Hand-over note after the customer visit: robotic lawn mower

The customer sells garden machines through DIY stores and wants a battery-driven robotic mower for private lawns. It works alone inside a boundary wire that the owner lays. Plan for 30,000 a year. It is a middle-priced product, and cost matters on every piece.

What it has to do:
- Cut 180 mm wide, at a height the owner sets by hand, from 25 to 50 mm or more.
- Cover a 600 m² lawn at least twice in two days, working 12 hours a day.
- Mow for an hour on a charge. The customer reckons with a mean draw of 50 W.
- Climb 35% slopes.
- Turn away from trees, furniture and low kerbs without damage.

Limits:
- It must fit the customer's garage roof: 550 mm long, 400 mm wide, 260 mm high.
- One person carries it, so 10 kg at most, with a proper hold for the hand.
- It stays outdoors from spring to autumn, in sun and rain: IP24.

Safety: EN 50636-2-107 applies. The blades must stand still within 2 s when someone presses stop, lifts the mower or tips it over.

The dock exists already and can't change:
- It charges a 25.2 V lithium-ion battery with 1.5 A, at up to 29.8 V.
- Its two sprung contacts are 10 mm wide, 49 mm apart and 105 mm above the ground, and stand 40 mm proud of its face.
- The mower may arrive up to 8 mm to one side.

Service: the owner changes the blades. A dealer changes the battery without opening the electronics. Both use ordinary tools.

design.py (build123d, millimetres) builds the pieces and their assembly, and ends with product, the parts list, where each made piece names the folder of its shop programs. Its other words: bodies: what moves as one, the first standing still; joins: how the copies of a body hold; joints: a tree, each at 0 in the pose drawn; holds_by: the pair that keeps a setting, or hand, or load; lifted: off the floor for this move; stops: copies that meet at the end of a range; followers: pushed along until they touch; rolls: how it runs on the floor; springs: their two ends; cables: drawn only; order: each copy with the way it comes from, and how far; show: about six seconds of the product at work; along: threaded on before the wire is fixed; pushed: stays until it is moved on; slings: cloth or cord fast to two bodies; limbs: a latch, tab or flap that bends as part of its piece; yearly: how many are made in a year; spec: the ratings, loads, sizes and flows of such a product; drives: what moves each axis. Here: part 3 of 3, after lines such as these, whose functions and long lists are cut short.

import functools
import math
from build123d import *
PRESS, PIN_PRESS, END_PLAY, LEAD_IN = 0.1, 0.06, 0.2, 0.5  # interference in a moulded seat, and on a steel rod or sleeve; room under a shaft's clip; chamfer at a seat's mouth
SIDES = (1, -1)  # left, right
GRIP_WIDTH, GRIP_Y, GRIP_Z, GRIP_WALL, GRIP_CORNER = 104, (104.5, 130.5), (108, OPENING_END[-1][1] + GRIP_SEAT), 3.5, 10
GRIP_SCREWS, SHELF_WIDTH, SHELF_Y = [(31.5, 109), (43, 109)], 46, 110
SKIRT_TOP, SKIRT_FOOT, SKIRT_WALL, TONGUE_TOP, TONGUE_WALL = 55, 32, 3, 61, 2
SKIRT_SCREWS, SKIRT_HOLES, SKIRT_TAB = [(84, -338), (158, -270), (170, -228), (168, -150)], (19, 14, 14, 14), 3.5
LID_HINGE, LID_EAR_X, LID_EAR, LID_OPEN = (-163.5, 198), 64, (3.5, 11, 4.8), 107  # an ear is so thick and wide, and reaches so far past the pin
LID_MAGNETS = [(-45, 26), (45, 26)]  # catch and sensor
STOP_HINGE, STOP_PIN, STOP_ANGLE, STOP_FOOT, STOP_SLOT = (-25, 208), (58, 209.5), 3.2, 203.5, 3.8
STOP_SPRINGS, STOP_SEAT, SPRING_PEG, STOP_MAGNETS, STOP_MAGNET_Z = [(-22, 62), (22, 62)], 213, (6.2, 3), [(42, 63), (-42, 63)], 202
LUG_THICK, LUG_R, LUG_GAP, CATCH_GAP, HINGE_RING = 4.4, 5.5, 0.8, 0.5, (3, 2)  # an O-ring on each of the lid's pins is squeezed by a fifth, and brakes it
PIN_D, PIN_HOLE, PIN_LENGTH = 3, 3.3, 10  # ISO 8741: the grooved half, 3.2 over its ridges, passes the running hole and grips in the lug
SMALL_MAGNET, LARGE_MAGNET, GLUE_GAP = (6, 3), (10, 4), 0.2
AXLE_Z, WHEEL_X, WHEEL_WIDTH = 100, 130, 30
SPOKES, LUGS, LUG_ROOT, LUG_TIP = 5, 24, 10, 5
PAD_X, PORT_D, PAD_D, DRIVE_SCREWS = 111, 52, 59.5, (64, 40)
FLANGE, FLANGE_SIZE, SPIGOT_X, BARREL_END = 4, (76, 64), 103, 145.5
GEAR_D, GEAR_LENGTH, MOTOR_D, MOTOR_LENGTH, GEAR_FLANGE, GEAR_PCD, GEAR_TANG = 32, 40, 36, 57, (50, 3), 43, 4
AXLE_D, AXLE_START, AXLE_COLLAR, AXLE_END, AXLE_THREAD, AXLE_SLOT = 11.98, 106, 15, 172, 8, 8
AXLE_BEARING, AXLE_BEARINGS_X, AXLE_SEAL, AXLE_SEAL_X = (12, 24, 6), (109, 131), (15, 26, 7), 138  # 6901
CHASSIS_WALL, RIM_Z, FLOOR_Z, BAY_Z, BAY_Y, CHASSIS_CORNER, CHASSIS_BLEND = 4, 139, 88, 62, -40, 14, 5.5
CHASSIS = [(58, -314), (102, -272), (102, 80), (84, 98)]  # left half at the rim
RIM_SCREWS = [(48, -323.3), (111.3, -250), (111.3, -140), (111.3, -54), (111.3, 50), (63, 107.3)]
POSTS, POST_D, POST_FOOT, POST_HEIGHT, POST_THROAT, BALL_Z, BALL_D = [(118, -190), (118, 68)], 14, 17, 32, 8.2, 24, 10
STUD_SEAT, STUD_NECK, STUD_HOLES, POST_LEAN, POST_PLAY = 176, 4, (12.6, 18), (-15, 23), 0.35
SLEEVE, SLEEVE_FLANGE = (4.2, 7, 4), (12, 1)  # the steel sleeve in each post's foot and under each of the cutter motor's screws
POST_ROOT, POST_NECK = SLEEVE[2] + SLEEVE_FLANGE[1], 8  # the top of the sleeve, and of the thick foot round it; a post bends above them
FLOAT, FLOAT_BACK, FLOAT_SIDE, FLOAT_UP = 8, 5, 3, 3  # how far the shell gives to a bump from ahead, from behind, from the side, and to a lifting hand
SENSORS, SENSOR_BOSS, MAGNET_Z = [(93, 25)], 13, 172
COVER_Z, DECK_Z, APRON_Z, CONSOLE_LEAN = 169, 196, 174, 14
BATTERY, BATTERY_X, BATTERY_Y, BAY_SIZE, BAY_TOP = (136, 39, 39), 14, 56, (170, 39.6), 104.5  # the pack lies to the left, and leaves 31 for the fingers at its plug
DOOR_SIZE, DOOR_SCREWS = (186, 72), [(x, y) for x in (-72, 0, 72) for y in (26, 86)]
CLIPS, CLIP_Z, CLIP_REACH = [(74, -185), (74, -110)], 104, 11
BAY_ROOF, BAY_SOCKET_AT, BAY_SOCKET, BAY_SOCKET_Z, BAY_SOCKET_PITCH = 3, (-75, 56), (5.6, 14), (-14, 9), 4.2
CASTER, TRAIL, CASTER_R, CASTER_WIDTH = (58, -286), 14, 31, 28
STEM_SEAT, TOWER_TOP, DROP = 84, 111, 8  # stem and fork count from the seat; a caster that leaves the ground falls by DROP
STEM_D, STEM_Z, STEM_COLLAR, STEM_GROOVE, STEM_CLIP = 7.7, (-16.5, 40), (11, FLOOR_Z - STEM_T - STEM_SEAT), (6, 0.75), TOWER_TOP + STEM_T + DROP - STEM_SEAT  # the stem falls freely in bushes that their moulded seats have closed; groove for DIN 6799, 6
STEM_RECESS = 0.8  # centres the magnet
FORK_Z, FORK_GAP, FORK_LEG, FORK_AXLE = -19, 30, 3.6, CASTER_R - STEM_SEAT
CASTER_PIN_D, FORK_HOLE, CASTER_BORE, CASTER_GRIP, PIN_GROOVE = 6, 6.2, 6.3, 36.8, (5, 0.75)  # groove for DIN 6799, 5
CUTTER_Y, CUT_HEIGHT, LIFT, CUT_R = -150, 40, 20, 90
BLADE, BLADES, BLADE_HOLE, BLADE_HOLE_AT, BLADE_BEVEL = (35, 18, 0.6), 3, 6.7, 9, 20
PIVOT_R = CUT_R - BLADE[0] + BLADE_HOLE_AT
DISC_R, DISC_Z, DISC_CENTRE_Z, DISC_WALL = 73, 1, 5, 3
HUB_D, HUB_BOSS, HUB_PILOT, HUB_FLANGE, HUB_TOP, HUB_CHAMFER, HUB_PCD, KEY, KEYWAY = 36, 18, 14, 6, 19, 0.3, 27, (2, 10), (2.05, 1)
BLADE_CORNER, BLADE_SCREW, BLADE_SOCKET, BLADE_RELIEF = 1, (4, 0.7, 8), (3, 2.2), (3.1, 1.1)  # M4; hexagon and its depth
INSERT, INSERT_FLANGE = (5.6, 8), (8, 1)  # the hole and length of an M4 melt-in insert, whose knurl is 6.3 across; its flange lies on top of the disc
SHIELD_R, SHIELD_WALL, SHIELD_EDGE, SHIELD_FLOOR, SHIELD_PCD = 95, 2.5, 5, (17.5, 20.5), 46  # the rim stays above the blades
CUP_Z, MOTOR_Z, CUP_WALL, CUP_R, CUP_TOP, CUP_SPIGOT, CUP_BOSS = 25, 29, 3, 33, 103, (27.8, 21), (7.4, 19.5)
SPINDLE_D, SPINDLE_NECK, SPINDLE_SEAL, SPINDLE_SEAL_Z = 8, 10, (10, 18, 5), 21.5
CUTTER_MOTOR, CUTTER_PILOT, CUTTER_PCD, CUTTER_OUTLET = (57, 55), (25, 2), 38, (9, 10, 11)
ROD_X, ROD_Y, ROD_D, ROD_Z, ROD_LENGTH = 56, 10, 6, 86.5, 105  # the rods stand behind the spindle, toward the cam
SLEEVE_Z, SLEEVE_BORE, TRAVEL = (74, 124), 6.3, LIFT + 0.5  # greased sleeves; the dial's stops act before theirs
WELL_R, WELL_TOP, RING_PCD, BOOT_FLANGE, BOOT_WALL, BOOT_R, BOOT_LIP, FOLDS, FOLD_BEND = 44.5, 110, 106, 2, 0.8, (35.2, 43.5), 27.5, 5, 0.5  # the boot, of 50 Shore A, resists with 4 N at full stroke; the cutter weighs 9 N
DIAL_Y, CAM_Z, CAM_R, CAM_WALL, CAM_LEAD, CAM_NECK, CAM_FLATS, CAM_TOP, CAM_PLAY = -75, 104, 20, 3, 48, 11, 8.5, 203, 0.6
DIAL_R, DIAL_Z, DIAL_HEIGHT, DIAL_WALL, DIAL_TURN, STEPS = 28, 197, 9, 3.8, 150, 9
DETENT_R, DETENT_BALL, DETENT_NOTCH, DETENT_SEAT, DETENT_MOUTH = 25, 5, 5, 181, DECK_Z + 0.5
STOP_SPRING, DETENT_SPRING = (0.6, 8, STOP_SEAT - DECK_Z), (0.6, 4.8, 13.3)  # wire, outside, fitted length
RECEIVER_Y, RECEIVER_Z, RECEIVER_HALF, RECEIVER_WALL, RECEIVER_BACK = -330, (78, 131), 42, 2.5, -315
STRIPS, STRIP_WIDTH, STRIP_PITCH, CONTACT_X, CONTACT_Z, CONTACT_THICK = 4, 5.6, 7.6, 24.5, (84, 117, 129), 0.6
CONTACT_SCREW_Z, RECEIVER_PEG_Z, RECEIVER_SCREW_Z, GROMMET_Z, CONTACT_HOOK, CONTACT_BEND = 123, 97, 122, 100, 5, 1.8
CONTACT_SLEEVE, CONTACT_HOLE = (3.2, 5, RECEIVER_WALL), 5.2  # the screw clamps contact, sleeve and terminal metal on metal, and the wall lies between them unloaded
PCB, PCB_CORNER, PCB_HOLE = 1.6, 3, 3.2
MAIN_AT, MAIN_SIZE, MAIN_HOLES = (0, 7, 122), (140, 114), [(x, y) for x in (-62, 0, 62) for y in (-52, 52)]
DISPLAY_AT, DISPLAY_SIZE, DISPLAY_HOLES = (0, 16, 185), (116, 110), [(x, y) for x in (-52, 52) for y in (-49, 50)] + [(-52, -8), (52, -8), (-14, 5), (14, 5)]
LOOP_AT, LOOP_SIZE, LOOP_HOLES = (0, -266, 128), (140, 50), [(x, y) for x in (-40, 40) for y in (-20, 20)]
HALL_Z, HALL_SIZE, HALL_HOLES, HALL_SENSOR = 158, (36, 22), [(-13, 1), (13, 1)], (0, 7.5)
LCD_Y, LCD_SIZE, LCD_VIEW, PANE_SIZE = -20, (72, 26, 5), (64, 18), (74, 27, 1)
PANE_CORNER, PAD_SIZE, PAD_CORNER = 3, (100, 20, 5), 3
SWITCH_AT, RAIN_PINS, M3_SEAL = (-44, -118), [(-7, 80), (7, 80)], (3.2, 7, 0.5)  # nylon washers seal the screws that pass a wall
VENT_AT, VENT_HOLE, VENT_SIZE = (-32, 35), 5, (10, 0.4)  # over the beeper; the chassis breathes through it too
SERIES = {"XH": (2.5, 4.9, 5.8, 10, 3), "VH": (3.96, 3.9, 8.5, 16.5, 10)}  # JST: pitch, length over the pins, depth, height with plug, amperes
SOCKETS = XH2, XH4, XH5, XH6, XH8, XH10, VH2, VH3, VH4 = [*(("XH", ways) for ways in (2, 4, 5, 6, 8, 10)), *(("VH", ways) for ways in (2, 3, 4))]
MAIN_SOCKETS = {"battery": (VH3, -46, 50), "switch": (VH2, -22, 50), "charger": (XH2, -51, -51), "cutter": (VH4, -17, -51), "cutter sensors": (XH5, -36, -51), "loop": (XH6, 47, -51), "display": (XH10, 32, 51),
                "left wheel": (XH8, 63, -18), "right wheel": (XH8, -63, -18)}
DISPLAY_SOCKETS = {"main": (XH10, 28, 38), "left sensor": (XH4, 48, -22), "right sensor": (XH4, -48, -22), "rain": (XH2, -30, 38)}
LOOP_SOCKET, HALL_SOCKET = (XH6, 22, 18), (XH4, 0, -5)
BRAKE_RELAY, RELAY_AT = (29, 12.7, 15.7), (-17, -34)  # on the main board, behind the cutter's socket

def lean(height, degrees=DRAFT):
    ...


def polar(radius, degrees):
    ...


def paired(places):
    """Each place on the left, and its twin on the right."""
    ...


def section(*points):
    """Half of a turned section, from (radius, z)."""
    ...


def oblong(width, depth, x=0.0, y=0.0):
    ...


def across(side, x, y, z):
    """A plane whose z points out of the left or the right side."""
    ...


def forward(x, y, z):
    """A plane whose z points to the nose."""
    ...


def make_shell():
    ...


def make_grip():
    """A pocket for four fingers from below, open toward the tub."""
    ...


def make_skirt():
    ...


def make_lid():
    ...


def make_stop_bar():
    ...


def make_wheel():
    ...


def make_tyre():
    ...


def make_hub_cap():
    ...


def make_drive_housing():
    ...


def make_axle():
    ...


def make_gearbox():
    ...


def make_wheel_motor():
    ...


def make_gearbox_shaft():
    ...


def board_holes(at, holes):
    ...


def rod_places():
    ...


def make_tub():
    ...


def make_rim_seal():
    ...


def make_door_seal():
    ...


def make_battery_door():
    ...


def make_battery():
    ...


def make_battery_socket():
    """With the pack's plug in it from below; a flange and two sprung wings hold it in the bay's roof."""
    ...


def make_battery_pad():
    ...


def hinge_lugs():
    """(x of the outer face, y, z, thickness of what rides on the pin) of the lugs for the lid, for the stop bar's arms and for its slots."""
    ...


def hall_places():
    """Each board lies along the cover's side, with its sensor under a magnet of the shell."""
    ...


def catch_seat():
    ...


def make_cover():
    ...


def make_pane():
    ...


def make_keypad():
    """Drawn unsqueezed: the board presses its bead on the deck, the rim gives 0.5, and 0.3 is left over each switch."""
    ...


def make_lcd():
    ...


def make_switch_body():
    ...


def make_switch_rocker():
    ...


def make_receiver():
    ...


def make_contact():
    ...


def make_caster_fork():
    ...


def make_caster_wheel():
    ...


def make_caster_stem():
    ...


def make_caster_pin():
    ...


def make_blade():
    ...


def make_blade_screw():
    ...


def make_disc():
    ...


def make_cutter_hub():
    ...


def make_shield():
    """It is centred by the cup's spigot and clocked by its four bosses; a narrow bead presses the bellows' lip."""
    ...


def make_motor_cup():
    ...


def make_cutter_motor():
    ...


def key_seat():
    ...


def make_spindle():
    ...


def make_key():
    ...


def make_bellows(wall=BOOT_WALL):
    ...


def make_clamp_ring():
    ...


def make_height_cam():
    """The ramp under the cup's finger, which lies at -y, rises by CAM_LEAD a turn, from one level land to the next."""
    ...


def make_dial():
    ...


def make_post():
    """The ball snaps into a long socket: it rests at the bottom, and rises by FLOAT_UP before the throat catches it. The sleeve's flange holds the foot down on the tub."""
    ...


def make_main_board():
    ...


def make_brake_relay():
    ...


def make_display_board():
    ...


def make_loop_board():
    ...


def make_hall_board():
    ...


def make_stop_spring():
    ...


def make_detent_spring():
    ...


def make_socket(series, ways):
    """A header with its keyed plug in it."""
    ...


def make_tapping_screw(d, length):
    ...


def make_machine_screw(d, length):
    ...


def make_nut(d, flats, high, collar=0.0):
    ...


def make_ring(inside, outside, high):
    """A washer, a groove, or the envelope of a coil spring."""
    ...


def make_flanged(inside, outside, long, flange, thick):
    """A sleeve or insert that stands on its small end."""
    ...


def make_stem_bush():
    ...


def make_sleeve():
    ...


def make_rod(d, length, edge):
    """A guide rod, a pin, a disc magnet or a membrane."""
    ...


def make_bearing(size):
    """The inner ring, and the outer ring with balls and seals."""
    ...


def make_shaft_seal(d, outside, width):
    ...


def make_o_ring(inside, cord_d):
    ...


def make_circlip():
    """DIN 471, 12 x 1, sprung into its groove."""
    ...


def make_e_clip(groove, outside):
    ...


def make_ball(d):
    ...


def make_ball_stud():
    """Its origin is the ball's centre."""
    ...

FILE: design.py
def make_grommet():
    with BuildPart() as grommet:
        revolve(section((0.85, 1.5), (4, 1.5), (4.5, 0), (3, 0), (3, -CHASSIS_WALL), (4, -CHASSIS_WALL), (2.8, -CHASSIS_WALL - 1.5), (0.85, -CHASSIS_WALL - 1.5)), Axis.Z)
    return grommet.part


def make_ring_terminal():
    """M3; the wire leaves along +x."""
    with BuildPart() as terminal:
        with BuildSketch():
            Circle(2.85)
            with Locations((2.4, 0)):
                Rectangle(4.8, 2.8)
            Circle(1.6, mode=Mode.SUBTRACT)
        extrude(amount=0.75)
        with BuildSketch(Plane.YZ.offset(4.2)):
            with Locations((0, 1.65)):
                Circle(1.65)
                Circle(0.9, mode=Mode.SUBTRACT)
        extrude(amount=4.8)
    return terminal.part


def make_p_clip():
    """For a bundle of 6; the cable runs along y above the origin, the screw stands toward +x."""
    t, r, b, end = 1.2, 3.6, 1.6, 16
    loop, leg = r + t / 2, 1.5 * t + 0.2
    fall = math.asin((loop - leg - b) / (r + b))
    turn = math.degrees(fall)
    with BuildPart() as band:
        with BuildLine(Plane.XZ) as path:
            Line((end, t / 2), (0, t / 2))
            CenterArc((0, loop), r, -90, -270 - turn)
            CenterArc(((r + b) * math.cos(fall), leg + b), b, 180 - turn, 90 + turn)
            Line(((r + b) * math.cos(fall), leg), (end, leg))
        with BuildSketch(Plane(origin=(end, 0, t / 2), x_dir=(0, 1, 0), z_dir=(-1, 0, 0))):
            Rectangle(10, t)
        sweep(path=path.line)
        with Locations((CLIP_REACH, 0)):
            Cylinder(2.2, 10, mode=Mode.SUBTRACT)
    return band.part


# ---------------------------------------------------------------- places
FLIP = Rotation(180, 0, 0)
UNDER_DECK = DECK_Z - CHASSIS_WALL
HALL_PLACES = hall_places()
BALL_AT = (0, DIAL_Y - DETENT_R, DIAL_Z + DETENT_NOTCH / 2 - DETENT_BALL / math.sqrt(2))
BLADE_PLACES = [Location((0, CUTTER_Y, CUT_HEIGHT), 360 * k / BLADES) * Pos(PIVOT_R, 0) for k in range(BLADES)]


def socket_place(at, socket, under=False):
    """Sockets at a board's side edge lie along it."""
    _, x, y = socket
    return Location(at) * Pos(x, y, 0 if under else PCB) * (FLIP if under else Rotation(0, 0, 90 if abs(x) > 60 else 0))


def sockets(kind):
    rows = [*((MAIN_AT, s, False) for s in MAIN_SOCKETS.values()), (LOOP_AT, LOOP_SOCKET, False), *((DISPLAY_AT, s, True) for s in DISPLAY_SOCKETS.values()), *((at, HALL_SOCKET, True) for at in HALL_PLACES)]
    return [row for row in rows if row[1][0] == kind]


if __name__ == "__main__":
    drives = [across(side, 0, 0, AXLE_Z).location for side in SIDES]
    wheels = [at * Pos(0, 0, WHEEL_X) for at in drives]
    casters = [Pos(x, y) for x, y in paired([CASTER])]
    rollers = [across(1, x, y + TRAIL, CASTER_R).location for x, y in paired([CASTER])]
    cutter = Pos(0, CUTTER_Y, CUT_HEIGHT)
    motor_screws = [cutter * Pos(*polar(CUTTER_PCD / 2, 45 + 90 * k), MOTOR_Z) * FLIP for k in range(4)]
    nose = forward(0, RECEIVER_Y, 0).location
    clips = [Location((x, y, CLIP_Z), 90 + math.copysign(90, x)) for x, y in paired(CLIPS)]
    pin_head = FORK_GAP / 2 + FORK_LEG - 0.3

    housing, axle, gearbox, wheel_motor, gearbox_shaft = make_drive_housing(), make_axle(), make_gearbox(), make_wheel_motor(), make_gearbox_shaft()
    wheel, tyre, hub_cap, post, stud = make_wheel(), make_tyre(), make_hub_cap(), make_post(), make_ball_stud()
    fork, caster_wheel, stem, caster_pin = make_caster_fork(), make_caster_wheel(), make_caster_stem(), make_caster_pin()
    blade, blade_screw, contact, hall_board, stop_spring = make_blade(), make_blade_screw(), make_contact(), make_hall_board(), make_stop_spring()
    axle_inner, axle_outer = make_bearing(AXLE_BEARING)
    bush, sleeve, contact_sleeve, insert = make_stem_bush(), make_sleeve(), make_ring(*CONTACT_SLEEVE), make_flanged(4, *INSERT, *INSERT_FLANGE)
    long_screw, short_screw, thin_screw = make_tapping_screw(3.9, 16), make_tapping_screw(3.9, 13), make_tapping_screw(3.5, 13)
    board_screw, gearbox_screw, m3, m4 = make_tapping_screw(2.9, 8), make_tapping_screw(2.9, 9.5), make_machine_screw(3, 10), make_machine_screw(4, 12)
    short_m4, m3_seal, shield_screw, hinge_ring = make_machine_screw(4, 8), make_ring(*M3_SEAL), make_tapping_screw(3.5, 9.5), make_o_ring(*HINGE_RING)
    m3_nut, m8_nut, m8_washer = make_nut(3, 5.5, 2.4, 1.6), make_nut(8, 13, 6.8, 2.4), make_ring(8.4, 16, 1.6)
    small_magnet, large_magnet, pin, rod = make_rod(*SMALL_MAGNET, 0.15), make_rod(*LARGE_MAGNET, 0.2), make_rod(PIN_D, PIN_LENGTH, 0.3), make_rod(ROD_D, ROD_LENGTH, 0.6)
    axle_seal, drive_o_ring, circlip = make_shaft_seal(*AXLE_SEAL), make_o_ring(53, 2), make_circlip()
    stem_clip, pin_clip, grommet, terminal, p_clip = make_e_clip(6, 12), make_e_clip(5, 11), make_grommet(), make_ring_terminal(), make_p_clip()
    socket = {kind: make_socket(*kind) for kind in SOCKETS}

    assembly = Compound(children=[
        Location() * make_tub(),  # Tub-1
        Location() * make_cover(),  # Cover-1
        Location() * make_rim_seal(),  # Rim seal-1
        *[Pos(x, y, RIM_Z + CHASSIS_WALL) * long_screw for x, y in paired(RIM_SCREWS)],  # Rim screw
        Location() * make_shell(),  # Shell-1
        Location() * make_skirt(),  # Skirt-1
        *[Pos(x, y, SKIRT_TOP) * FLIP * thin_screw for x, y in paired(SKIRT_SCREWS)],  # Skirt screw
        Location() * make_grip(),  # Grip-1
        *[Pos(x, y, GRIP_Z[1] - GRIP_WALL) * FLIP * thin_screw for x, y in paired(GRIP_SCREWS)],  # Grip screw
        *[Pos(x, y, RIM_Z + BALL_Z) * stud for x, y in paired(POSTS)],  # Ball stud
        *[Pos(x, y, MAGNET_Z) * large_magnet for x, y in paired(SENSORS)],  # Shell magnet
        *[Pos(x, y, RIM_Z) * post for x, y in paired(POSTS)],  # Post
        *[Pos(x, y, RIM_Z) * sleeve for x, y in paired(POSTS)],  # Post ring
        *[Pos(x, y, RIM_Z + POST_ROOT) * long_screw for x, y in paired(POSTS)],  # Post screw
        Location() * make_lid(),  # Lid-1
        *[Pos(x, y, DECK_Z + 2) * small_magnet for x, y in LID_MAGNETS],  # Lid magnet
        Pos(*LID_MAGNETS[0], catch_seat()) * small_magnet,  # Catch magnet-1
        Location() * make_stop_bar(),  # Stop bar-1
        *[Pos(x, y, STOP_MAGNET_Z) * large_magnet for x, y in STOP_MAGNETS],  # Stop magnet
        *[Pos(x, y, DECK_Z) * stop_spring for x, y in STOP_SPRINGS],  # Stop spring
        *[across(side, x + LUG_GAP + thick - 0.1 - PIN_LENGTH, y, z).location * pin for x, y, z, thick in hinge_lugs() for side in SIDES],  # Hinge pin
        *[across(side, LID_EAR_X - 0.4 * HINGE_RING[1], *LID_HINGE).location * hinge_ring for side in SIDES],  # Hinge O-ring
        *[at * housing for at in drives],  # Drive housing
        *[at * Pos(0, 0, PAD_X + 0.75) * drive_o_ring for at in drives],  # Drive O-ring
        *[at * Pos(x, y, PAD_X + FLANGE) * short_screw for at in drives for x, y in oblong(*DRIVE_SCREWS)],  # Drive screw
        *[at * gearbox for at in drives],  # Wheel gearbox
        *[at * wheel_motor for at in drives],  # Wheel motor
        *[at * gearbox_shaft for at in drives],  # Gearbox shaft
        *[at * Pos(*polar(GEAR_PCD / 2, 90 * k), SPIGOT_X - GEAR_FLANGE[1]) * FLIP * gearbox_screw for at in drives for k in range(4)],  # Gearbox screw
        *[at * Pos(0, 0, x) * axle_outer for at in drives for x in AXLE_BEARINGS_X],  # Axle bearing outer
        *[at * Pos(0, 0, x) * axle_inner for at in drives for x in AXLE_BEARINGS_X],  # Axle bearing inner
        *[at * Pos(0, 0, AXLE_SEAL_X) * axle_seal for at in drives],  # Axle seal
        *[at * axle for at in drives],  # Axle
        *[at * Pos(0, 0, AXLE_BEARINGS_X[0] - END_PLAY - 1.05) * circlip for at in drives],  # Circlip
        *[at * wheel for at in wheels],  # Wheel
        *[at * tyre for at in wheels],  # Tyre
        *[at * Pos(0, 0, WHEEL_WIDTH) * m8_washer for at in wheels],  # Wheel washer
        *[at * Pos(0, 0, WHEEL_WIDTH + 1.6) * m8_nut for at in wheels],  # Wheel nut
        *[at * Rotation(0, 0, turn) * hub_cap for at, turn in zip(wheels, (-180 / SPOKES, 180))],  # Hub cap
        *[at * end * bush for at in casters for end in (Pos(0, 0, FLOOR_Z) * FLIP, Pos(0, 0, TOWER_TOP))],  # Stem bush
        *[at * Pos(0, 0, STEM_SEAT) * stem for at in casters],  # Caster stem
        *[at * Pos(0, 0, STEM_SEAT + STEM_CLIP + 0.02) * stem_clip for at in casters],  # Stem clip
        *[at * Pos(0, 0, STEM_SEAT + STEM_Z[1] - STEM_RECESS) * small_magnet for at in casters],  # Stem magnet
        *[at * Pos(0, 0, STEM_SEAT) * fork for at in casters],  # Caster fork
        *[at * caster_wheel for at in rollers],  # Caster wheel
        *[at * Pos(0, 0, pin_head) * caster_pin for at in rollers],  # Caster pin
        *[at * Pos(0, 0, pin_head - CASTER_GRIP - 0.72) * pin_clip for at in rollers],  # Pin clip
        *[Pos(x, y, ROD_Z) * rod for x, y in rod_places()],  # Guide rod
        Pos(0, CUTTER_Y) * make_bellows(),  # Bellows-1
        Pos(0, CUTTER_Y, WELL_TOP + 0.8 * BOOT_FLANGE) * make_clamp_ring(),  # Clamp ring-1
        *[Pos(0, CUTTER_Y, WELL_TOP + 0.8 * BOOT_FLANGE + 3) * Pos(polar(RING_PCD / 2, 45 + 90 * k)) * thin_screw for k in range(4)],  # Ring screw
        Pos(0, DIAL_Y) * make_height_cam(),  # Height cam-1
        Pos(0, DIAL_Y, UNDER_DECK - 1.5) * make_o_ring(CAM_NECK, 2),  # Cam O-ring-1
        Pos(0, DIAL_Y, DIAL_Z) * make_dial(),  # Dial-1
        Pos(0, DIAL_Y, DIAL_Z + DIAL_HEIGHT) * thin_screw,  # Dial screw-1
        Pos(*BALL_AT[:2], DETENT_SEAT) * make_detent_spring(),  # Detent spring-1
        Pos(BALL_AT) * make_ball(DETENT_BALL),  # Detent ball-1
        cutter * make_motor_cup(),  # Motor cup-1
        cutter * Pos(0, 0, MOTOR_Z) * make_cutter_motor(),  # Cutter motor-1
        cutter * make_spindle(),  # Spindle-1
        cutter * make_shield(),  # Blade shield-1
        *[cutter * Pos(*polar(SHIELD_PCD / 2, 90 * k), SHIELD_FLOOR[0]) * FLIP * shield_screw for k in range(4)],  # Shield screw
        cutter * Pos(0, 0, SPINDLE_SEAL_Z) * make_shaft_seal(*SPINDLE_SEAL),  # Spindle seal-1
        *[at * sleeve for at in motor_screws],  # Motor sleeve
        *[at * Pos(0, 0, SLEEVE[2] + SLEEVE_FLANGE[1]) * m4 for at in motor_screws],  # Motor screw
        cutter * key_seat().location * make_key(),  # Key-1
        cutter * make_cutter_hub(),  # Cutter hub-1
        cutter * Pos(0, 0, DISC_CENTRE_Z - 1) * make_ring(4.3, 12, 1),  # Hub washer-1
        cutter * Pos(0, 0, DISC_CENTRE_Z - 1) * FLIP * m4,  # Hub screw-1
        cutter * make_disc(),  # Disc-1
        *[cutter * Pos(*polar(HUB_PCD / 2, 60 + 360 * k / BLADES), DISC_CENTRE_Z) * FLIP * short_m4 for k in range(BLADES)],  # Disc screw
        *[at * Pos(0, 0, DISC_Z) * insert for at in BLADE_PLACES],  # Disc insert
        *[at * blade for at in BLADE_PLACES],  # Blade
        *[at * blade_screw for at in BLADE_PLACES],  # Blade screw

        Pos(BATTERY_X, BATTERY_Y, BAY_Z) * make_battery(),  # Battery-1
        Pos(BATTERY_X, BATTERY_Y, BAY_TOP - PAD_SIZE[2]) * make_battery_pad(),  # Battery pad-1
        Location((*BAY_SOCKET_AT, BAY_TOP), 90) * make_battery_socket(),  # Battery socket-1
        Location() * make_battery_door(),  # Battery door-1
        Location() * make_door_seal(),  # Door seal-1
        *[Pos(x, y, BAY_Z - CHASSIS_WALL) * FLIP * short_screw for x, y in DOOR_SCREWS],  # Door screw
        nose * make_receiver(),  # Receiver-1
        nose * Pos(0, RECEIVER_SCREW_Z, -4) * thin_screw,  # Receiver screw-1
        *[nose * Pos(side * CONTACT_X, 0) * contact for side in SIDES],  # Charging contact
        *[nose * Pos(side * CONTACT_X, CONTACT_SCREW_Z, CONTACT_THICK) * m3 for side in SIDES],  # Contact screw
        *[nose * Pos(side * CONTACT_X, CONTACT_SCREW_Z, -RECEIVER_WALL) * contact_sleeve for side in SIDES],  # Contact sleeve
        *[nose * Pos(side * CONTACT_X, CONTACT_SCREW_Z, -RECEIVER_WALL) * FLIP * Rotation(0, 0, 90) * terminal for side in SIDES],  # Contact terminal
        *[nose * Pos(side * CONTACT_X, CONTACT_SCREW_Z, -RECEIVER_WALL - 0.75) * FLIP * m3_nut for side in SIDES],  # Contact nut
        *[forward(side * CONTACT_X, CHASSIS[0][1] + lean(RIM_Z - GROMMET_Z), GROMMET_Z).location * grommet for side in SIDES],  # Grommet
        *[at * Pos(-CLIP_REACH, 0) * p_clip for at in clips],  # Cable clip
        *[at * Pos(0, 0, 2.6) * short_screw for at in clips],  # Clip screw
        Pos(MAIN_AT) * make_main_board(),  # Main board-1
        Pos(MAIN_AT) * Pos(*RELAY_AT, PCB) * make_brake_relay(),  # Brake relay-1
        *[Pos(x, y, MAIN_AT[2] + PCB) * board_screw for x, y in board_holes(MAIN_AT, MAIN_HOLES)],  # Main board screw
        Pos(LOOP_AT) * make_loop_board(),  # Loop board-1
        *[Pos(x, y, LOOP_AT[2] + PCB) * board_screw for x, y in board_holes(LOOP_AT, LOOP_HOLES)],  # Loop board screw
        Pos(DISPLAY_AT) * make_display_board(),  # Display board-1
        *[Pos(x, y, DISPLAY_AT[2]) * FLIP * board_screw for x, y in board_holes(DISPLAY_AT, DISPLAY_HOLES)],  # Display board screw
        *[at * hall_board for at in HALL_PLACES],  # Hall board
        *[at * Pos(hole) * FLIP * board_screw for at in HALL_PLACES for hole in HALL_HOLES],  # Hall board screw
        *[socket_place(*row) * socket[XH2] for row in sockets(XH2)],  # Socket XH2
        *[socket_place(*row) * socket[XH4] for row in sockets(XH4)],  # Socket XH4
        *[socket_place(*row) * socket[XH5] for row in sockets(XH5)],  # Socket XH5
        *[socket_place(*row) * socket[XH6] for row in sockets(XH6)],  # Socket XH6
        *[socket_place(*row) * socket[XH8] for row in sockets(XH8)],  # Socket XH8
        *[socket_place(*row) * socket[XH10] for row in sockets(XH10)],  # Socket XH10
        *[socket_place(*row) * socket[VH2] for row in sockets(VH2)],  # Socket VH2
        *[socket_place(*row) * socket[VH3] for row in sockets(VH3)],  # Socket VH3
        *[socket_place(*row) * socket[VH4] for row in sockets(VH4)],  # Socket VH4
        Pos(0, LCD_Y, DISPLAY_AT[2] + PCB) * make_lcd(),  # Display-1
        Pos(0, LCD_Y, DECK_Z - PANE_SIZE[2]) * make_pane(),  # Pane-1
        Location() * make_keypad(),  # Keypad-1
        Pos(*VENT_AT, DECK_Z) * make_rod(*VENT_SIZE, 0.1),  # Vent-1
        Pos(*SWITCH_AT, DECK_Z) * make_switch_body(),  # Main switch-1
        Pos(*SWITCH_AT, DECK_Z) * make_switch_rocker(),  # Switch rocker-1
        *[Pos(x, y, DECK_Z) * m3_seal for x, y in RAIN_PINS],  # Rain washer
        *[Pos(x, y, DECK_Z + M3_SEAL[2]) * m3 for x, y in RAIN_PINS],  # Rain pin
        *[Pos(x, y, UNDER_DECK) * FLIP * Rotation(0, 0, 90 - math.copysign(90, x)) * terminal for x, y in RAIN_PINS],  # Rain terminal
        *[Pos(x, y, UNDER_DECK - 0.75) * FLIP * m3_nut for x, y in RAIN_PINS],  # Rain nut
    ])


# ---------------------------------------------------------------- product
UP, DOWN, LEFT, RIGHT, FRONT, REAR = [0, 0, 1], [0, 0, -1], [1, 0, 0], [-1, 0, 0], [0, -1, 0], [0, 1, 0]
HANDS = (("left", 1, LEFT, RIGHT), ("right", 2, RIGHT, LEFT))  # name, number, outward, inward
GREEN, RED, GREY, BLACK = "#2bb596 plastic", "#ef2445 plastic", "#3a3a3c plastic", "black plastic"
GEAR_MOTOR = "planetary gear motor 32 mm, brushless with Hall sensors, 24 V 15 W, 169:1, 38 rpm, 2.6 N m"
CUTTER_DRIVE = "brushless motor 57 mm with Hall sensors and two ball bearings, 24 V 50 W, 3500 rpm, 0.14 N m"
SEALED_6901 = "ball bearing 6901-2RS, 12 x 24 x 6"
OUTLET_Z = CUT_HEIGHT + MOTOR_Z + CUTTER_MOTOR[1] + 3
HARNESS_FOLDS = [(34, 44, 147), (38, -20, 148), (38, -100, 148), (38, -112, 156), (38, -100, 164), (38, -20, 163), (31, 42, 163)]
SWITCH_FOLDS = [(-44, -100, 165), (-42, -30, 167), (-40, 26, 166), (-40, 34, 161), (-40, 26, 156), (-42, -24, 156), (-42, -32, 151), (-41, -24, 146), (-25, 44, 150)]
ROCKER = "round rocker switch, hole 20, on-off, 10 A 250 V, 10 A 30 V DC, sealed to IP65, with panel gasket"


def copies(name, count, first=1):
    return [f"{name}-{k}" for k in range(first, first + count)]


def share(name, count, number):
    """The copies of the left (1) or the right (2) side."""
    return copies(name, count, (number - 1) * count + 1)


def sockets_on(at):
    return [f"Socket {series}{ways}-{k}" for series, ways in SOCKETS for k, row in enumerate(sockets((series, ways)), 1) if row[0] == at]


def made(name, material, finish, **more):
    return {name: {"folder": name.lower().replace(" ", "_"), "material": material, "finish": finish, **more}}


def bought(names, kind, **more):
    return {name: {"bought": kind, **more} for name in names.split(", ")}


def thread(male, d, pitch, a, b):
    return {"male": male, "d": d, "pitch": pitch, "from": list(a), "to": list(b)}


def put(names, way=None, travel=0, **more):
    return {"put": [names] if isinstance(names, str) else names, **({"from": way, "travel": travel} if way else {}), **more}


def group(name, steps, way, travel):
    return [{"group": name, "steps": steps}, put("@" + name, way, travel)]


def drive_steps(n, out, back):
    return [
        put(f"Drive housing-{n}"), put([f"Axle bearing {ring}-{2 * n - 1}" for ring in ("outer", "inner")], back, 20), put([f"Axle bearing {ring}-{2 * n}" for ring in ("outer", "inner")], out, 20),
        put(f"Axle-{n}", out, 50), put(f"Circlip-{n}", back, 15), put(f"Axle seal-{n}", out, 40), put([f"Wheel gearbox-{n}", f"Wheel motor-{n}", f"Gearbox shaft-{n}"], back, 20),
        put(share("Gearbox screw", 4, n), back, 15), put(f"Drive O-ring-{n}", back, 100),
    ]


def caster_steps(n):
    return [put(f"Caster stem-{n}"), put(f"Caster fork-{n}", DOWN, 25), put(f"Caster wheel-{n}", DOWN, 50), put(f"Caster pin-{n}", LEFT, 50), put(f"Pin clip-{n}", FRONT, 15)]


def plug(at, socket, under=False):
    return tuple((socket_place(at, socket, under) * Pos(0, 0, SERIES[socket[0][0]][3])).position)


def lead(d, colour, start, points, end, moving=0):
    """A cable that leaves along start and arrives along end; its first points may ride on the cutter."""
    points = [Vector(p) for p in points]
    ways = [Vector(start), *((b - a).normalized() + (c - b).normalized() for a, b, c in zip(points, points[1:], points[2:])), Vector(end)]
    return {"d": d, "finish": f"{colour} rubber", "through": [["cutter" if k < moving else "chassis", [round(v, 1) for v in p], [round(v, 2) for v in way.normalized()]] for k, (p, way) in enumerate(zip(points, ways))]}


def main_plug(name):
    return plug(MAIN_AT, MAIN_SOCKETS[name])


def display_plug(name):
    return plug(DISPLAY_AT, DISPLAY_SOCKETS[name], True)


def through_clips(side, rise=0.0):
    return [(side * (x + CLIP_REACH), y + dy, CLIP_Z + 4.2 + rise) for x, y in CLIPS for dy in (-8, 8)]


product = {
    "name": "Robotic lawn mower",
    "yearly": 30000,
    "pieces": {
        **made("Shell", "ASA", GREEN), **made("Skirt", "ASA", GREEN), **made("Lid", "PC", GREY), **made("Stop bar", "ASA", RED),
        **made("Tub", "PA6-GF30", BLACK), **made("Cover", "PA6-GF30", BLACK), **made("Battery door", "PA6-GF30", BLACK), **made("Grip", "PA6-GF30", BLACK),
        **made("Wheel", "PP-GF30", GREY), **made("Tyre", "TPE", "#3a3a3c rubber"), **made("Hub cap", "PP", RED),
        **made("Drive housing", "PA6-GF30", BLACK), **made("Axle", "stainless steel 303", "stainless steel", threads=[thread(True, AXLE_THREAD, 1.25, (0, 0, WHEEL_X + WHEEL_WIDTH + 2), (0, 0, AXLE_END))]),
        **made("Caster fork", "PA6-GF30", BLACK), **made("Caster wheel", "PA6", GREY), **made("Caster stem", "cold-heading steel C10C", "zinc steel"), **made("Caster pin", "cold-heading steel C10C", "zinc steel"),
        **made("Motor cup", "PA6-GF30", BLACK), **made("Blade shield", "PP", BLACK), **made("Disc", "PA6-GF30", BLACK), **made("Blade", "stainless steel 420", "stainless steel"),
        **made("Cutter hub", "aluminium 6061-T6", "aluminium", threads=[thread(False, 4, 0.7, *((*polar(HUB_PCD / 2, 60 + 360 * k / BLADES), DISC_CENTRE_Z + DISC_WALL + z) for z in (0, HUB_FLANGE))) for k in range(BLADES)]),
        **made("Blade screw", "bolt steel 23MnB4", "zinc steel", threads=[thread(True, *BLADE_SCREW[:2], (0, 0, DISC_Z + BLADE_RELIEF[1]), (0, 0, BLADE_SCREW[2]))]),
        **made("Bellows", "rubber EPDM", "black rubber"), **made("Clamp ring", "PA6-GF30", BLACK), **made("Height cam", "acetal (POM)", "white plastic"), **made("Dial", "ASA", RED),
        **made("Post", "rubber EPDM", "black rubber"), **made("Keypad", "silicone", "grey rubber"), **made("Pane", "PC", "clear"), **made("Battery pad", "foam", "dark grey foam"),
        **made("Receiver", "PC-ABS V0", BLACK), **made("Charging contact", "phosphor bronze", "nickel"),
        **made("Stop spring", "stainless steel 304", "stainless steel"), **made("Detent spring", "stainless steel 304", "stainless steel"),
        **made("Main board", "FR4", "green"), **made("Display board", "FR4", "green"), **made("Loop board", "FR4", "green"), **made("Hall board", "FR4", "green"),
        **bought("Wheel gearbox", GEAR_MOTOR, finish="steel", grams=240), **bought("Wheel motor", GEAR_MOTOR, finish="black paint", grams=320), **bought("Gearbox shaft", GEAR_MOTOR, finish="steel", grams=10),
        **bought("Cutter motor", CUTTER_DRIVE, finish="black paint", grams=590, threads=[thread(False, 4, 0.7, *((*polar(CUTTER_PCD / 2, 45 + 90 * k), z) for z in (0, 8))) for k in range(4)]),
        **bought("Spindle", CUTTER_DRIVE, finish="steel", grams=42, threads=[thread(False, 4, 0.7, (0, 0, DISC_CENTRE_Z + 0.5), (0, 0, DISC_CENTRE_Z + 13))]),
        **bought("Battery", "lithium-ion pack, 7 cells 18650, 25.2 V 2.85 Ah, with protection board and thermistor", finish="blue plastic", grams=450),
        **bought("Display", "LCD module 128 x 32 dots, ST7565, 3.3 V, 72 x 26", finish="grey glass", grams=14),
        **bought("Main switch", ROCKER, finish=BLACK, grams=4.1), **bought("Switch rocker", ROCKER, finish=BLACK, grams=1.6),
        **bought("Brake relay", "relay for circuit boards, two changeover contacts 8 A, coil 5 V, 29 x 12.7 x 15.7", finish=BLACK, grams=14),
        **{f"Socket {series}{ways}": {"bought": f"JST {series} header with keyed plug, {ways} ways, {SERIES[series][-1]} A", "finish": "white plastic", "grams": round(0.04 * SERIES[series][0] ** 2 * ways, 1)} for series, ways in SOCKETS},
        **bought("Battery socket", "snap-in panel socket with latching plug, 3 ways, 4.2 pitch, 9 A", finish="white plastic", grams=2.5),
        **bought("Rim screw, Post screw", "TAPPING 3.9x16"), **bought("Drive screw, Door screw, Clip screw", "TAPPING 3.9x13"), **bought("Skirt screw, Grip screw, Ring screw, Dial screw, Receiver screw", "TAPPING 3.5x13"),
        **bought("Main board screw, Loop board screw, Display board screw, Hall board screw", "TAPPING 2.9x8"), **bought("Gearbox screw", "TAPPING 2.9x9.5"), **bought("Shield screw", "TAPPING 3.5x9.5"),
        **bought("Motor screw, Hub screw", "ISO7045 M4x12"), **bought("Disc screw", "ISO7045 M4x8"),  # these and the blade screws go in with thread locker
        **bought("Contact screw, Rain pin", "ISO7045 M3x10", finish="stainless steel"), **bought("Contact nut, Rain nut", "ISO10511 M3", finish="stainless steel"), **bought("Rain washer", "NYLON M3"),
        **bought("Wheel nut", "ISO7040 M8"), **bought("Wheel washer", "ISO7089 M8"),
        **bought("Disc insert", "knurled heat-set insert M4 with flange 8, brass, knurl 6.3, for a hole 5.6 x 8", finish="brass", material="brass C360", grams=1.1, threads=[thread(False, 4, 0.7, (0, 0, 0), (0, 0, INSERT[1] + INSERT_FLANGE[1]))]),
        **bought("Guide rod", "hardened and ground shaft 6 h6 x 105, stainless steel", finish="stainless steel", grams=23), **bought("Post ring, Motor sleeve", "headed compression limiter 4.2 x 7 x 5, head 12, zinc steel", finish="zinc steel", grams=1.5),
        **bought("Axle bearing outer", SEALED_6901, finish="steel", grams=7.5), **bought("Axle bearing inner", SEALED_6901, finish="steel", grams=3.5),
        **bought("Stem bush", "flanged plain bush 8 x 10 x 7.5, flange 15, plastic", material="filled pa6 with solid lubricant", finish="dark grey plastic", grams=0.45), **bought("Detent ball", "BALL 5"),
        **bought("Stem clip", "DIN6799 6"), **bought("Pin clip", "DIN6799 5", finish="stainless steel"), **bought("Drive O-ring", "ORING 53x2"), **bought("Cam O-ring", "ORING 11x2"), **bought("Hinge O-ring", "ORING 3x2"),
        **bought("Lid magnet, Catch magnet, Stem magnet", "MAGNET 6x3"), **bought("Shell magnet, Stop magnet", "MAGNET 10x4"),  # N35, marked; the stop bar's go in with the south pole down, toward their sensors
        **bought("Circlip", "shaft circlip DIN 471 12 x 1, groove 11.5 x 1.1", finish="blackened steel", material="spring steel", grams=0.5, flexible=True),
        **bought("Hinge pin", "half-length grooved pin ISO 8741 3 x 10, stainless steel", finish="stainless steel", grams=0.55),
        **bought("Vent", "self-adhesive acoustic vent, porous ePTFE fabric, 10 mm", finish="white fabric", material="fabric", grams=0.03),
        **bought("Hub washer", "large or penny washer ISO7093 M4, 12 x 1, zinc steel", finish="zinc steel", grams=0.8), **bought("Key", "parallel key DIN6885 A 2 x 2 x 10, steel C45", finish="steel", grams=0.3),
        **bought("Axle seal", "rotary shaft seal 15 x 26 x 7, type A, nbr", finish="black rubber", material="rubber NBR", grams=4), **bought("Spindle seal", "rotary shaft seal 10 x 18 x 5, type A, nbr", finish="black rubber", material="rubber NBR", grams=2),
        **bought("Rim seal", "sealing cord 3 mm, EPDM, joined to a ring", finish="black rubber", material="rubber EPDM", grams=9), **bought("Door seal", "sealing cord 2 mm, EPDM, joined to a ring", finish="black rubber", material="rubber EPDM", grams=1.5),
        **bought("Grommet", "rubber grommet for a 6 mm hole, 6 x 1.7, 4 mm panel", finish="black rubber", material="rubber EPDM", grams=0.3),
        **bought("Ball stud", "ball stud 10 mm with thread for plastics 5 x 12, zinc steel", finish="zinc steel", grams=8, threads=[thread(True, 5, -2.2, (0, 0, STUD_SEAT - RIM_Z - BALL_Z), (0, 0, STUD_SEAT - RIM_Z - BALL_Z + 12))]),
        **bought("Contact terminal, Rain terminal", "crimp ring terminal M3, red, 0.5-1.5 mm2", finish="tin", material="copper", grams=0.42),
        **bought("Contact sleeve", "plain spacer sleeve 3.2 x 5 x 2.5, nickel-plated brass", finish="nickel", material="brass C360", grams=0.25),
        **bought("Cable clip", "nylon P-clip 6 mm, 10 wide, M4, black", finish=BLACK, material="PA6", grams=0.65, flexible=True),
    },
    "bodies": {
        "chassis": ["Tub-1"],
        "shell": ["Shell-1", "Skirt-1", *copies("Skirt screw", 8), "Grip-1", *copies("Grip screw", 4), *copies("Ball stud", 4), *copies("Shell magnet", 2)],
        "lid": ["Lid-1", *copies("Lid magnet", 2)],
        "stop bar": ["Stop bar-1", *copies("Stop magnet", 2)],
        "dial": ["Height cam-1", "Dial-1", "Dial screw-1"],
        "detent": ["Detent ball-1"],
        "rocker": ["Switch rocker-1"],
        "cutter": ["Motor cup-1", "Bellows-1", "Cutter motor-1", "Blade shield-1", "Spindle seal-1", *copies("Motor sleeve", 4), *copies("Motor screw", 4), *copies("Shield screw", 4)],
        "disc": ["Spindle-1", "Key-1", "Cutter hub-1", "Hub washer-1", "Hub screw-1", "Disc-1", *(c for name in ("Disc screw", "Disc insert", "Blade screw") for c in copies(name, BLADES))],
        **{f"blade {k}": [f"Blade-{k}"] for k in range(1, BLADES + 1)},
        **{f"{hand} wheel": [*(f"{name}-{n}" for name in ("Axle", "Gearbox shaft", "Circlip", "Wheel", "Tyre", "Wheel washer", "Wheel nut", "Hub cap")), *share("Axle bearing inner", 2, n)] for hand, n, *_ in HANDS},
        **{f"{hand} fork": [f"{name}-{n}" for name in ("Caster fork", "Caster stem", "Stem magnet", "Stem clip", "Caster pin", "Pin clip")] for hand, n, *_ in HANDS},
        **{f"{hand} caster": [f"Caster wheel-{n}"] for hand, n, *_ in HANDS},
    },
    "joins": [
        *([f"{a}-{n}", f"{b}-{n}", how] for n in (1, 2) for a, b, how in (("Tyre", "Wheel", "overmould"), ("Hub cap", "Wheel", "snap"), ("Circlip", "Axle", "snap"), ("Axle seal", "Drive housing", "press"), ("Caster fork", "Caster stem", "overmould"),
                                                                        ("Stem clip", "Caster stem", "snap"), ("Stem magnet", "Caster stem", "glue"), ("Pin clip", "Caster pin", "snap"))),
        *([c, f"Drive housing-{n}", "press"] for n in (1, 2) for c in share("Axle bearing outer", 2, n)),
        *([c, "Tub-1", "press"] for c in copies("Stem bush", 4) + copies("Guide rod", 2)),
        *([c, "Motor cup-1", "press"] for c in ["Spindle seal-1", *copies("Motor sleeve", 4)]),
        *([c, "Tub-1", "snap"] for c in ["Battery socket-1", *copies("Grommet", 2)]),
        *([post, ring, "overmould"] for post, ring in zip(copies("Post", 4), copies("Post ring", 4))),
        *([c, "Cover-1", "press"] for c in copies("Hinge pin", 6)),
        *([c, "Shell-1", "glue"] for c in copies("Shell magnet", 2)), *([c, "Stop bar-1", "glue"] for c in copies("Stop magnet", 2)),
        *([c, "Lid-1", "glue"] for c in copies("Lid magnet", 2)), ["Catch magnet-1", "Cover-1", "glue"],
        *([c, "Disc-1", "press"] for c in copies("Disc insert", BLADES)),  # knurled, and melted in
        *([c, name, "solder"] for name, at in (("Main board-1", MAIN_AT), ("Loop board-1", LOOP_AT), ("Display board-1", DISPLAY_AT), *zip(copies("Hall board", 2), HALL_PLACES)) for c in sockets_on(at)),
        ["Brake relay-1", "Main board-1", "solder"], ["Display-1", "Display board-1", "solder"], ["Pane-1", "Cover-1", "glue"], ["Vent-1", "Cover-1", "glue"], ["Battery pad-1", "Tub-1", "glue"], ["Main switch-1", "Cover-1", "snap"],
    ],
    "joints": [
        *({"name": f"{hand} wheel", "type": "hinge", "on": "chassis", "moves": f"{hand} wheel", "at": [out[0] * WHEEL_X, 0, AXLE_Z], "axis": LEFT} for hand, n, out, _ in HANDS),
        *({"name": f"{hand} swivel", "type": "turn-slide", "on": "chassis", "moves": f"{hand} fork", "at": [out[0] * CASTER[0], CASTER[1], FLOOR_Z], "axis": UP, "range": [-DROP, 0], "lifted": True} for hand, n, out, _ in HANDS),
        *({"name": f"{hand} caster", "type": "hinge", "on": f"{hand} fork", "moves": f"{hand} caster", "at": [out[0] * CASTER[0], CASTER[1] + TRAIL, CASTER_R], "axis": LEFT} for hand, n, out, _ in HANDS),
        {"name": "dial", "type": "hinge", "on": "chassis", "moves": "dial", "at": [0, DIAL_Y, DIAL_Z], "axis": DOWN, "range": [-DIAL_TURN, DIAL_TURN], "holds_by": ["Detent ball-1", "Dial-1"]},
        {"name": "detent", "type": "slide", "on": "chassis", "moves": "detent", "at": list(BALL_AT), "axis": UP, "range": [-1.7, 0]},
        {"name": "height", "type": "slide", "on": "chassis", "moves": "cutter", "at": [0, CUTTER_Y, CUT_HEIGHT], "axis": UP, "range": [-TRAVEL, TRAVEL]},
        {"name": "blade disc", "type": "hinge", "on": "cutter", "moves": "disc", "at": [0, CUTTER_Y, CUT_HEIGHT], "axis": DOWN},
        *({"name": f"blade {k + 1}", "type": "hinge", "on": "disc", "moves": f"blade {k + 1}", "at": list(at.position), "axis": UP} for k, at in enumerate(BLADE_PLACES)),
        # The shell is snapped into its four posts: it sways, sideways too, and lifts by FLOAT_UP until the balls catch; with the grip unscrewed, a hard pull takes it off. Just the sway fore and aft is a joint
        {"name": "float", "type": "slide", "on": "chassis", "moves": "shell", "at": [0, 0, RIM_Z + BALL_Z], "axis": REAR, "range": [-FLOAT_BACK, FLOAT]},
        {"name": "lid", "type": "hinge", "on": "chassis", "moves": "lid", "at": [0, *LID_HINGE], "axis": LEFT, "range": [0, LID_OPEN], "holds_by": "hand"},  # a magnet holds it shut; open, it leans 29 degrees past its balance, and the O-rings brake it
        {"name": "stop", "type": "hinge", "on": "chassis", "moves": "stop bar", "at": [0, *STOP_HINGE], "axis": RIGHT, "range": [0, STOP_ANGLE]},
        {"name": "main switch", "type": "hinge", "on": "chassis", "moves": "rocker", "at": [*SWITCH_AT, DECK_Z], "axis": RIGHT, "range": [0, 20], "holds_by": ["Main switch-1", "Switch rocker-1"]},  # the six keys press by the keypad's own spring and have no joints
    ],
    "stops": [
        *({"joint": "lid", "at": at, "between": ["Lid-1", "Cover-1"]} for at in (0, LID_OPEN)),
        {"joint": "stop", "at": 0, "between": ["Stop bar-1", "Hinge pin-5"]}, {"joint": "stop", "at": STOP_ANGLE, "between": ["Stop bar-1", "Cover-1"]},
        *({"joint": f"{hand} swivel.slide", "at": at, "between": [f"{name}-{n}", f"Stem bush-{2 * n - lower}"]} for hand, n, *_ in HANDS for at, name, lower in ((0, "Caster stem", 1), (-DROP, "Stem clip", 0))),
        *({"joint": "dial", "at": at, "between": ["Dial-1", "Cover-1"]} for at in (-DIAL_TURN, DIAL_TURN)),
        *({"joint": "float", "at": at, "between": ["Shell-1", "Cover-1"]} for at in (-FLOAT_BACK, FLOAT)),
        {"joint": "height", "at": -TRAVEL, "between": ["Motor cup-1", "Tub-1"]}, {"joint": "height", "at": TRAVEL, "between": ["Motor cup-1", "Cover-1"]},
    ],
    "limbs": [{"name": f"post {k + 1}", "of": f"Post-{k + 1}", "box": [[-POST_D, -POST_D, POST_NECK], [POST_D, POST_D, POST_HEIGHT + 1]], "at": [x, y, RIM_Z + POST_ROOT], "axis": RIGHT, "range": list(POST_LEAN)}
              for k, (x, y) in enumerate(paired(POSTS))],
    "followers": [
        {"joint": "height", "between": ["Motor cup-1", "Height cam-1"], "toward": -1}, {"joint": "detent", "between": ["Detent ball-1", "Dial-1"], "toward": 1},
        *({"joint": f"post {k}", "between": [f"post {k}", f"Ball stud-{k}"], "pushed": True} for k in range(1, 5)),
    ],
    "springs": [
        *({"copy": f"Stop spring-{k + 1}", "from": ["chassis", [x, y, DECK_Z]], "to": ["stop bar", [x, y, STOP_SEAT]]} for k, (x, y) in enumerate(STOP_SPRINGS)),
        {"copy": "Detent spring-1", "from": ["chassis", [*BALL_AT[:2], DETENT_SEAT]], "to": ["detent", [*BALL_AT[:2], DETENT_SEAT + DETENT_SPRING[2]]]},
    ],
    "slings": [["Bellows-1", "chassis", "cutter"]],  # a boot, clamped at both ends; it folds, never comes taut and carries nothing
    "rolls": {"along": FRONT, "wheels": [[f"{hand} {joint}", f"{name}-{n}"] for hand, n, *_ in HANDS for joint, name in (("wheel", "Tyre"), ("caster", "Caster wheel"))]},
    "drives": [
        *({"joint": f"{hand} wheel", "by": [f"Wheel gearbox-{n}", f"Gearbox shaft-{n}"], "rated": 2.6, "peak": 4.5, "speed": 38 * 6} for hand, n, *_ in HANDS),
        {"joint": "blade disc", "by": ["Cutter motor-1", "Spindle-1"], "rated": 0.14, "peak": 0.16, "speed": 3500 * 6},
    ],
    # Rails: battery, 25.2 V (29.4 full), 6.5 A at most, through a 7.5 A fuse and the main switch; motors, 25.2 V 6 A, behind a soft-start MOSFET and relay K1, and measured by the processor, which tries each of the two at every start;
    # 12 V 20 mA from the motors' rail, for the cutter's gate drivers, and held up behind a diode when that rail falls; 5 V 0.5 A from a step-down converter, which battery or dock feeds and which shuts off under 21 V, for Hall sensors and relays;
    # 3.3 V 0.2 A from a regulator, for processors, display, sensors and coil amplifiers; charge, 1.5 A up to 29.8 V from the dock's charger, through a 3 A fuse and a diode.
    # Cutter motor (2.7 A, 3.1 A peak): a bridge of six MOSFETs on the main board, a 3-core lead to a 10 A plug and a 5-core lead for its Hall sensors.
    # Wheel motors (0.8 A, 1.4 A peak): a DRV8313 three-phase bridge (1.75 A, 2.5 A peak) each, and an 8-core lead for the phases and Hall sensors.
    # Stop bar: two sensors on the display board hold RUN high while both see their magnet at rest. RUN low clears a latch, which opens MOSFET and relay K1, blocks the high side of the cutter's bridge and releases the brake relay, until the processor arms it anew;
    # the processor shorts the cutter's windings through the bridge's low side, which stops the disc within 1 s; the brake relay's two break contacts short them too, and stop it if that fails. K1 falls onto a 3.3 ohm resistor, which slows the wheels through their bridges' diodes.
    # The processor brakes and drops both relays likewise when the mower is lifted or tilted.
    # Lid, keys and display: display board, by a harness of ten wires. Bump, with its direction, and a lift by shell or grip: the two three-axis Hall boards, by four wires each to the display board. Rain pins: two wires to the display board.
    # Boundary coils, and the two sensors that see a caster drop: loop board, by a screened 6-core lead. Tilt: inertial unit on the main board. The battery's lead carries its thermistor, and unplugs in the bay.
    # Harness and switch leads lie in folds, over 320 long, so that the cover can stand beside the tub while they are plugged in.
    "cables": [
        *(lead(1.6, colour, RIGHT, [(BATTERY_X - BATTERY[0] / 2, 67 + 2 * k, 92), (-66 - 2 * k, 69 + 2 * k, 80), (-76 - 2 * k, 58, 67), (-70 - 2 * k, 41, 72), (-72 - 3 * k, 50, 79), (BAY_SOCKET_AT[0] - k * BAY_SOCKET_PITCH, BAY_SOCKET_AT[1], BAY_TOP + BAY_SOCKET_Z[0])], UP)
          for k, colour in enumerate(("red", "yellow", "black"), -1)),
        lead(4, "black", UP, [(*BAY_SOCKET_AT, BAY_TOP + BAY_SOCKET_Z[1]), (-76, 58, 140), (-61, 59, 160), main_plug("battery")], DOWN),
        *(lead(1.8, "red", DOWN, [(SWITCH_AT[0], SWITCH_AT[1] + 3.5 * side, DECK_Z - 22), *((x - side, y, z) for x, y, z in SWITCH_FOLDS), Vector(main_plug("switch")) - (side * 1.2, 0, 0)], DOWN) for side in SIDES),
        *(lead(2, colour, DOWN, [(side * CONTACT_X, RECEIVER_Y + RECEIVER_WALL + 1.7, CONTACT_SCREW_Z - 9), (side * CONTACT_X, -318, GROMMET_Z), (side * CONTACT_X, -306, GROMMET_Z), (side * CONTACT_X - 4, -280, 110 + 1.2 * side), (-55, -260, 114 + 1.2 * side),
                                 (-82, -218, 112 + 1.2 * side), *through_clips(-1, 1.1 * side), (-76, -74, 130), (-58, -52, 146), Vector(main_plug("charger")) + (side * 1.2, 0, 0)], DOWN) for side, colour in zip(SIDES, ("red", "black"))),
        *(lead(d, "black", UP, [(x, CUTTER_Y + y, OUTLET_Z), (x, CUTTER_Y + y + 3, CUT_HEIGHT + CUP_TOP + 4), (x + dx, -118, 178), (x + dx - 2, -72, 174), main_plug(name)], DOWN, moving=2)
          for name, d, x, y, dx in (("cutter", 4.5, -23.5, 2.5, 2), ("cutter sensors", 3.5, -26, -3, -2))),
        *(lead(4, "black", FRONT, [(out[0] * (SPIGOT_X - GEAR_LENGTH - MOTOR_LENGTH + 3.5), -MOTOR_D / 2, AXLE_Z), (out[0] * 26, -38, 102), (out[0] * 77, -29, 105), (out[0] * 95, -32, 139), (out[0] * 78, -19, 153), main_plug(f"{hand} wheel")], DOWN) for hand, n, out, _ in HANDS),
        *(lead(1.2, "grey", UP, [Vector(main_plug("display")) + (SERIES["XH"][0] * k, 0, 0), *((x + 1.3 * k, y, z) for x, y, z in HARNESS_FOLDS), Vector(display_plug("main")) + (SERIES["XH"][0] * k, 0, 0)], UP) for k in (n - 4.5 for n in range(10))),
        lead(4.5, "grey", UP, [plug(LOOP_AT, LOOP_SOCKET), (36, -240, 152), (62, -228, 138), (82, -210, 113), *through_clips(1), (87, -75, 118), (67, -57, 155), main_plug("loop")], DOWN),
        *(lead(1.2, colour, DOWN, [Vector(plug(at, HALL_SOCKET, True)) + (0, 1.5 * k, 0), (out[0] * 72, 24 + 1.5 * k, 140), (out[0] * (60 + 1.1 * k), 16 + 1.1 * k, 158), (out[0] * (53 + 1.5 * k), 0, 164), Vector(display_plug(f"{hand} sensor")) + (out[0] * 1.5 * k, 0, 0)], UP)
          for (hand, n, out, _), at in zip(HANDS, HALL_PLACES) for k, colour in zip((-1.5, -0.5, 0.5, 1.5), ("red", "yellow", "green", "black"))),
        *(lead(1.5, "blue", [x, 0, 0], [(x + math.copysign(9, x), y, UNDER_DECK - 1.7), (3.6 * x, y - 2, 180), (2 * x - 10, 68, 160 + 0.2 * x), Vector(display_plug("rain")) + (math.copysign(1.2, x), 0, 0)], UP) for x, y in RAIN_PINS),
    ],
    # Forks, tyres and posts come out of their moulds with stem, wheel and ring in them; each plug goes in with its lead, later than the socket that it is drawn with
    "order": [
        put("Tub-1"), put(copies("Grommet", 2), FRONT, 15), put("Battery socket-1", DOWN, 55), put(copies("Guide rod", 2), UP, 50),
        put(["Stem bush-1", "Stem bush-3"], DOWN, 15), put(["Stem bush-2", "Stem bush-4"], UP, 40),
        *(step for hand, n, *_ in HANDS for step in group(f"{hand} caster", caster_steps(n), DOWN, 45)), put(copies("Stem clip", 2), RIGHT, 12), put(copies("Stem magnet", 2), UP, 20),
        *(step for hand, n, out, back in HANDS for step in (*group(f"{hand} drive", drive_steps(n, out, back), out, 115), put(share("Drive screw", 4, n), out, 20))),
        put("Bellows-1", UP, 80), put("Clamp ring-1", UP, 40), put(copies("Ring screw", 4), UP, 20), put("Height cam-1", UP, 45), put("Cam O-ring-1", UP, 20),
        *group("cup", [put("Motor cup-1"), put("Spindle seal-1", UP, 90), put(copies("Motor sleeve", 4), DOWN, 15), put(["Cutter motor-1", "Spindle-1"], UP, 110), put(copies("Motor screw", 4), DOWN, 20)], UP, 90),
        *group("receiver", [put("Receiver-1"), put(copies("Charging contact", 2), FRONT, 15), put(copies("Contact screw", 2), FRONT, 15), put(copies("Contact sleeve", 2), REAR, 20), put(copies("Contact terminal", 2), REAR, 20), put(copies("Contact nut", 2), REAR, 20)], FRONT, 20),
        put("Receiver screw-1", FRONT, 20),
        *group("loop board", [put("Loop board-1"), put(sockets_on(LOOP_AT), UP, 10)], UP, 20), put(copies("Loop board screw", 4), UP, 15),
        *group("main board", [put("Main board-1"), put(["Brake relay-1", *sockets_on(MAIN_AT)], UP, 10)], UP, 30), put(copies("Main board screw", 6), UP, 15),
        put(copies("Cable clip", 4), UP, 40), put(copies("Clip screw", 4), UP, 20), put("Rim seal-1", UP, 15),
        *group("cover", [
            put("Cover-1"), put(["Pane-1", "Vent-1"], UP, 10), put(["Main switch-1", "Switch rocker-1"], UP, 30), put("Catch magnet-1", UP, 10),
            put(copies("Rain washer", 2), UP, 10), put(copies("Rain pin", 2), UP, 15), put(copies("Rain terminal", 2), DOWN, 60), put(copies("Rain nut", 2), DOWN, 60), put("Keypad-1", DOWN, 65),
            *group("display board", [put("Display board-1"), put("Display-1", UP, 10), put(sockets_on(DISPLAY_AT), DOWN, 10)], DOWN, 60), put(copies("Display board screw", len(DISPLAY_HOLES)), DOWN, 15),
            *(step for k, at in enumerate(HALL_PLACES, 1) for step in group(f"Hall board {k}", [put(f"Hall board-{k}"), put(sockets_on(at), DOWN, 10)], DOWN, 30)), put(copies("Hall board screw", 4), DOWN, 15),
        ], UP, 75),
        put(copies("Rim screw", 12), UP, 20), *(step for k in range(1, 5) for step in group(f"post {k}", [put(f"Post ring-{k}"), put(f"Post-{k}", UP, 10)], UP, 20)), put(copies("Post screw", 4), UP, 48),
        put("Battery pad-1", DOWN, 50), put("Battery-1", DOWN, 50), *group("door", [put("Battery door-1"), put("Door seal-1", UP, 15)], DOWN, 15), put(copies("Door screw", len(DOOR_SCREWS)), DOWN, 20),
        *(step for hand, n, out, _ in HANDS for step in (*group(f"{hand} wheel", [put(f"Wheel-{n}"), put(f"Tyre-{n}", out, 40)], out, 45), put(f"Wheel washer-{n}", out, 20), put(f"Wheel nut-{n}", out, 20), put(f"Hub cap-{n}", out, 20))),
        put("Blade shield-1", DOWN, 40), put(copies("Shield screw", 4), DOWN, 15), put("Key-1", LEFT, 10), put("Cutter hub-1", DOWN, 20), put("Hub washer-1", DOWN, 10), put("Hub screw-1", DOWN, 20),
        *group("disc", [put("Disc-1"), put(copies("Disc insert", BLADES), UP, 12), put(copies("Blade", BLADES), DOWN, 10), put(copies("Blade screw", BLADES), DOWN, 15)], DOWN, 20), put(copies("Disc screw", BLADES), DOWN, 20),
        put("Detent spring-1", UP, 25), put("Detent ball-1", UP, 15), put("Dial-1", UP, 15), put("Dial screw-1", UP, 20), put(copies("Stop spring", 2), UP, 10),
        *group("stop bar", [put("Stop bar-1"), put(copies("Stop magnet", 2), DOWN, 15)], UP, 30), put(["Hinge pin-3", "Hinge pin-5"], LEFT, 15), put(["Hinge pin-4", "Hinge pin-6"], RIGHT, 15),
        put("Hinge O-ring-1", LEFT, 10), put("Hinge O-ring-2", RIGHT, 10), *group("lid", [put("Lid-1"), put(copies("Lid magnet", 2), DOWN, 15)], UP, 40), put("Hinge pin-1", LEFT, 15), put("Hinge pin-2", RIGHT, 15),
        *group("shell", [put("Shell-1"), put(copies("Ball stud", 4), DOWN, 20), put(copies("Shell magnet", 2), DOWN, 15), put("Skirt-1", DOWN, 20), put(copies("Skirt screw", 8), DOWN, 20)], UP, 210),
        put("Grip-1", REAR, 30), put(copies("Grip screw", 4), DOWN, 45),
    ],
    "show": [
        {"move": {"lid": LID_OPEN}, "seconds": 0.8}, {"move": {"dial": DIAL_TURN / 2, "main switch": 20}, "seconds": 0.8}, {"move": {"lid": 0}, "seconds": 0.7},
        {"move": {"roll": 500, "blade disc": 3600}, "seconds": 2.5, "steady": True}, {"move": {"float": FLOAT}, "seconds": 0.2},
        {"move": {"roll": 350, "float": 0, "left swivel.turn": 180, "right swivel.turn": 180, "blade disc": 5040}, "seconds": 1}, {"move": {"stop": STOP_ANGLE}, "seconds": 0.3}, {"move": {"stop": 0}, "seconds": 0.3},
    ],
    "spec": {"grams": 8500, "volts": 25.2, "watts": 50, "ip": 24, "run_hours": 1},
}
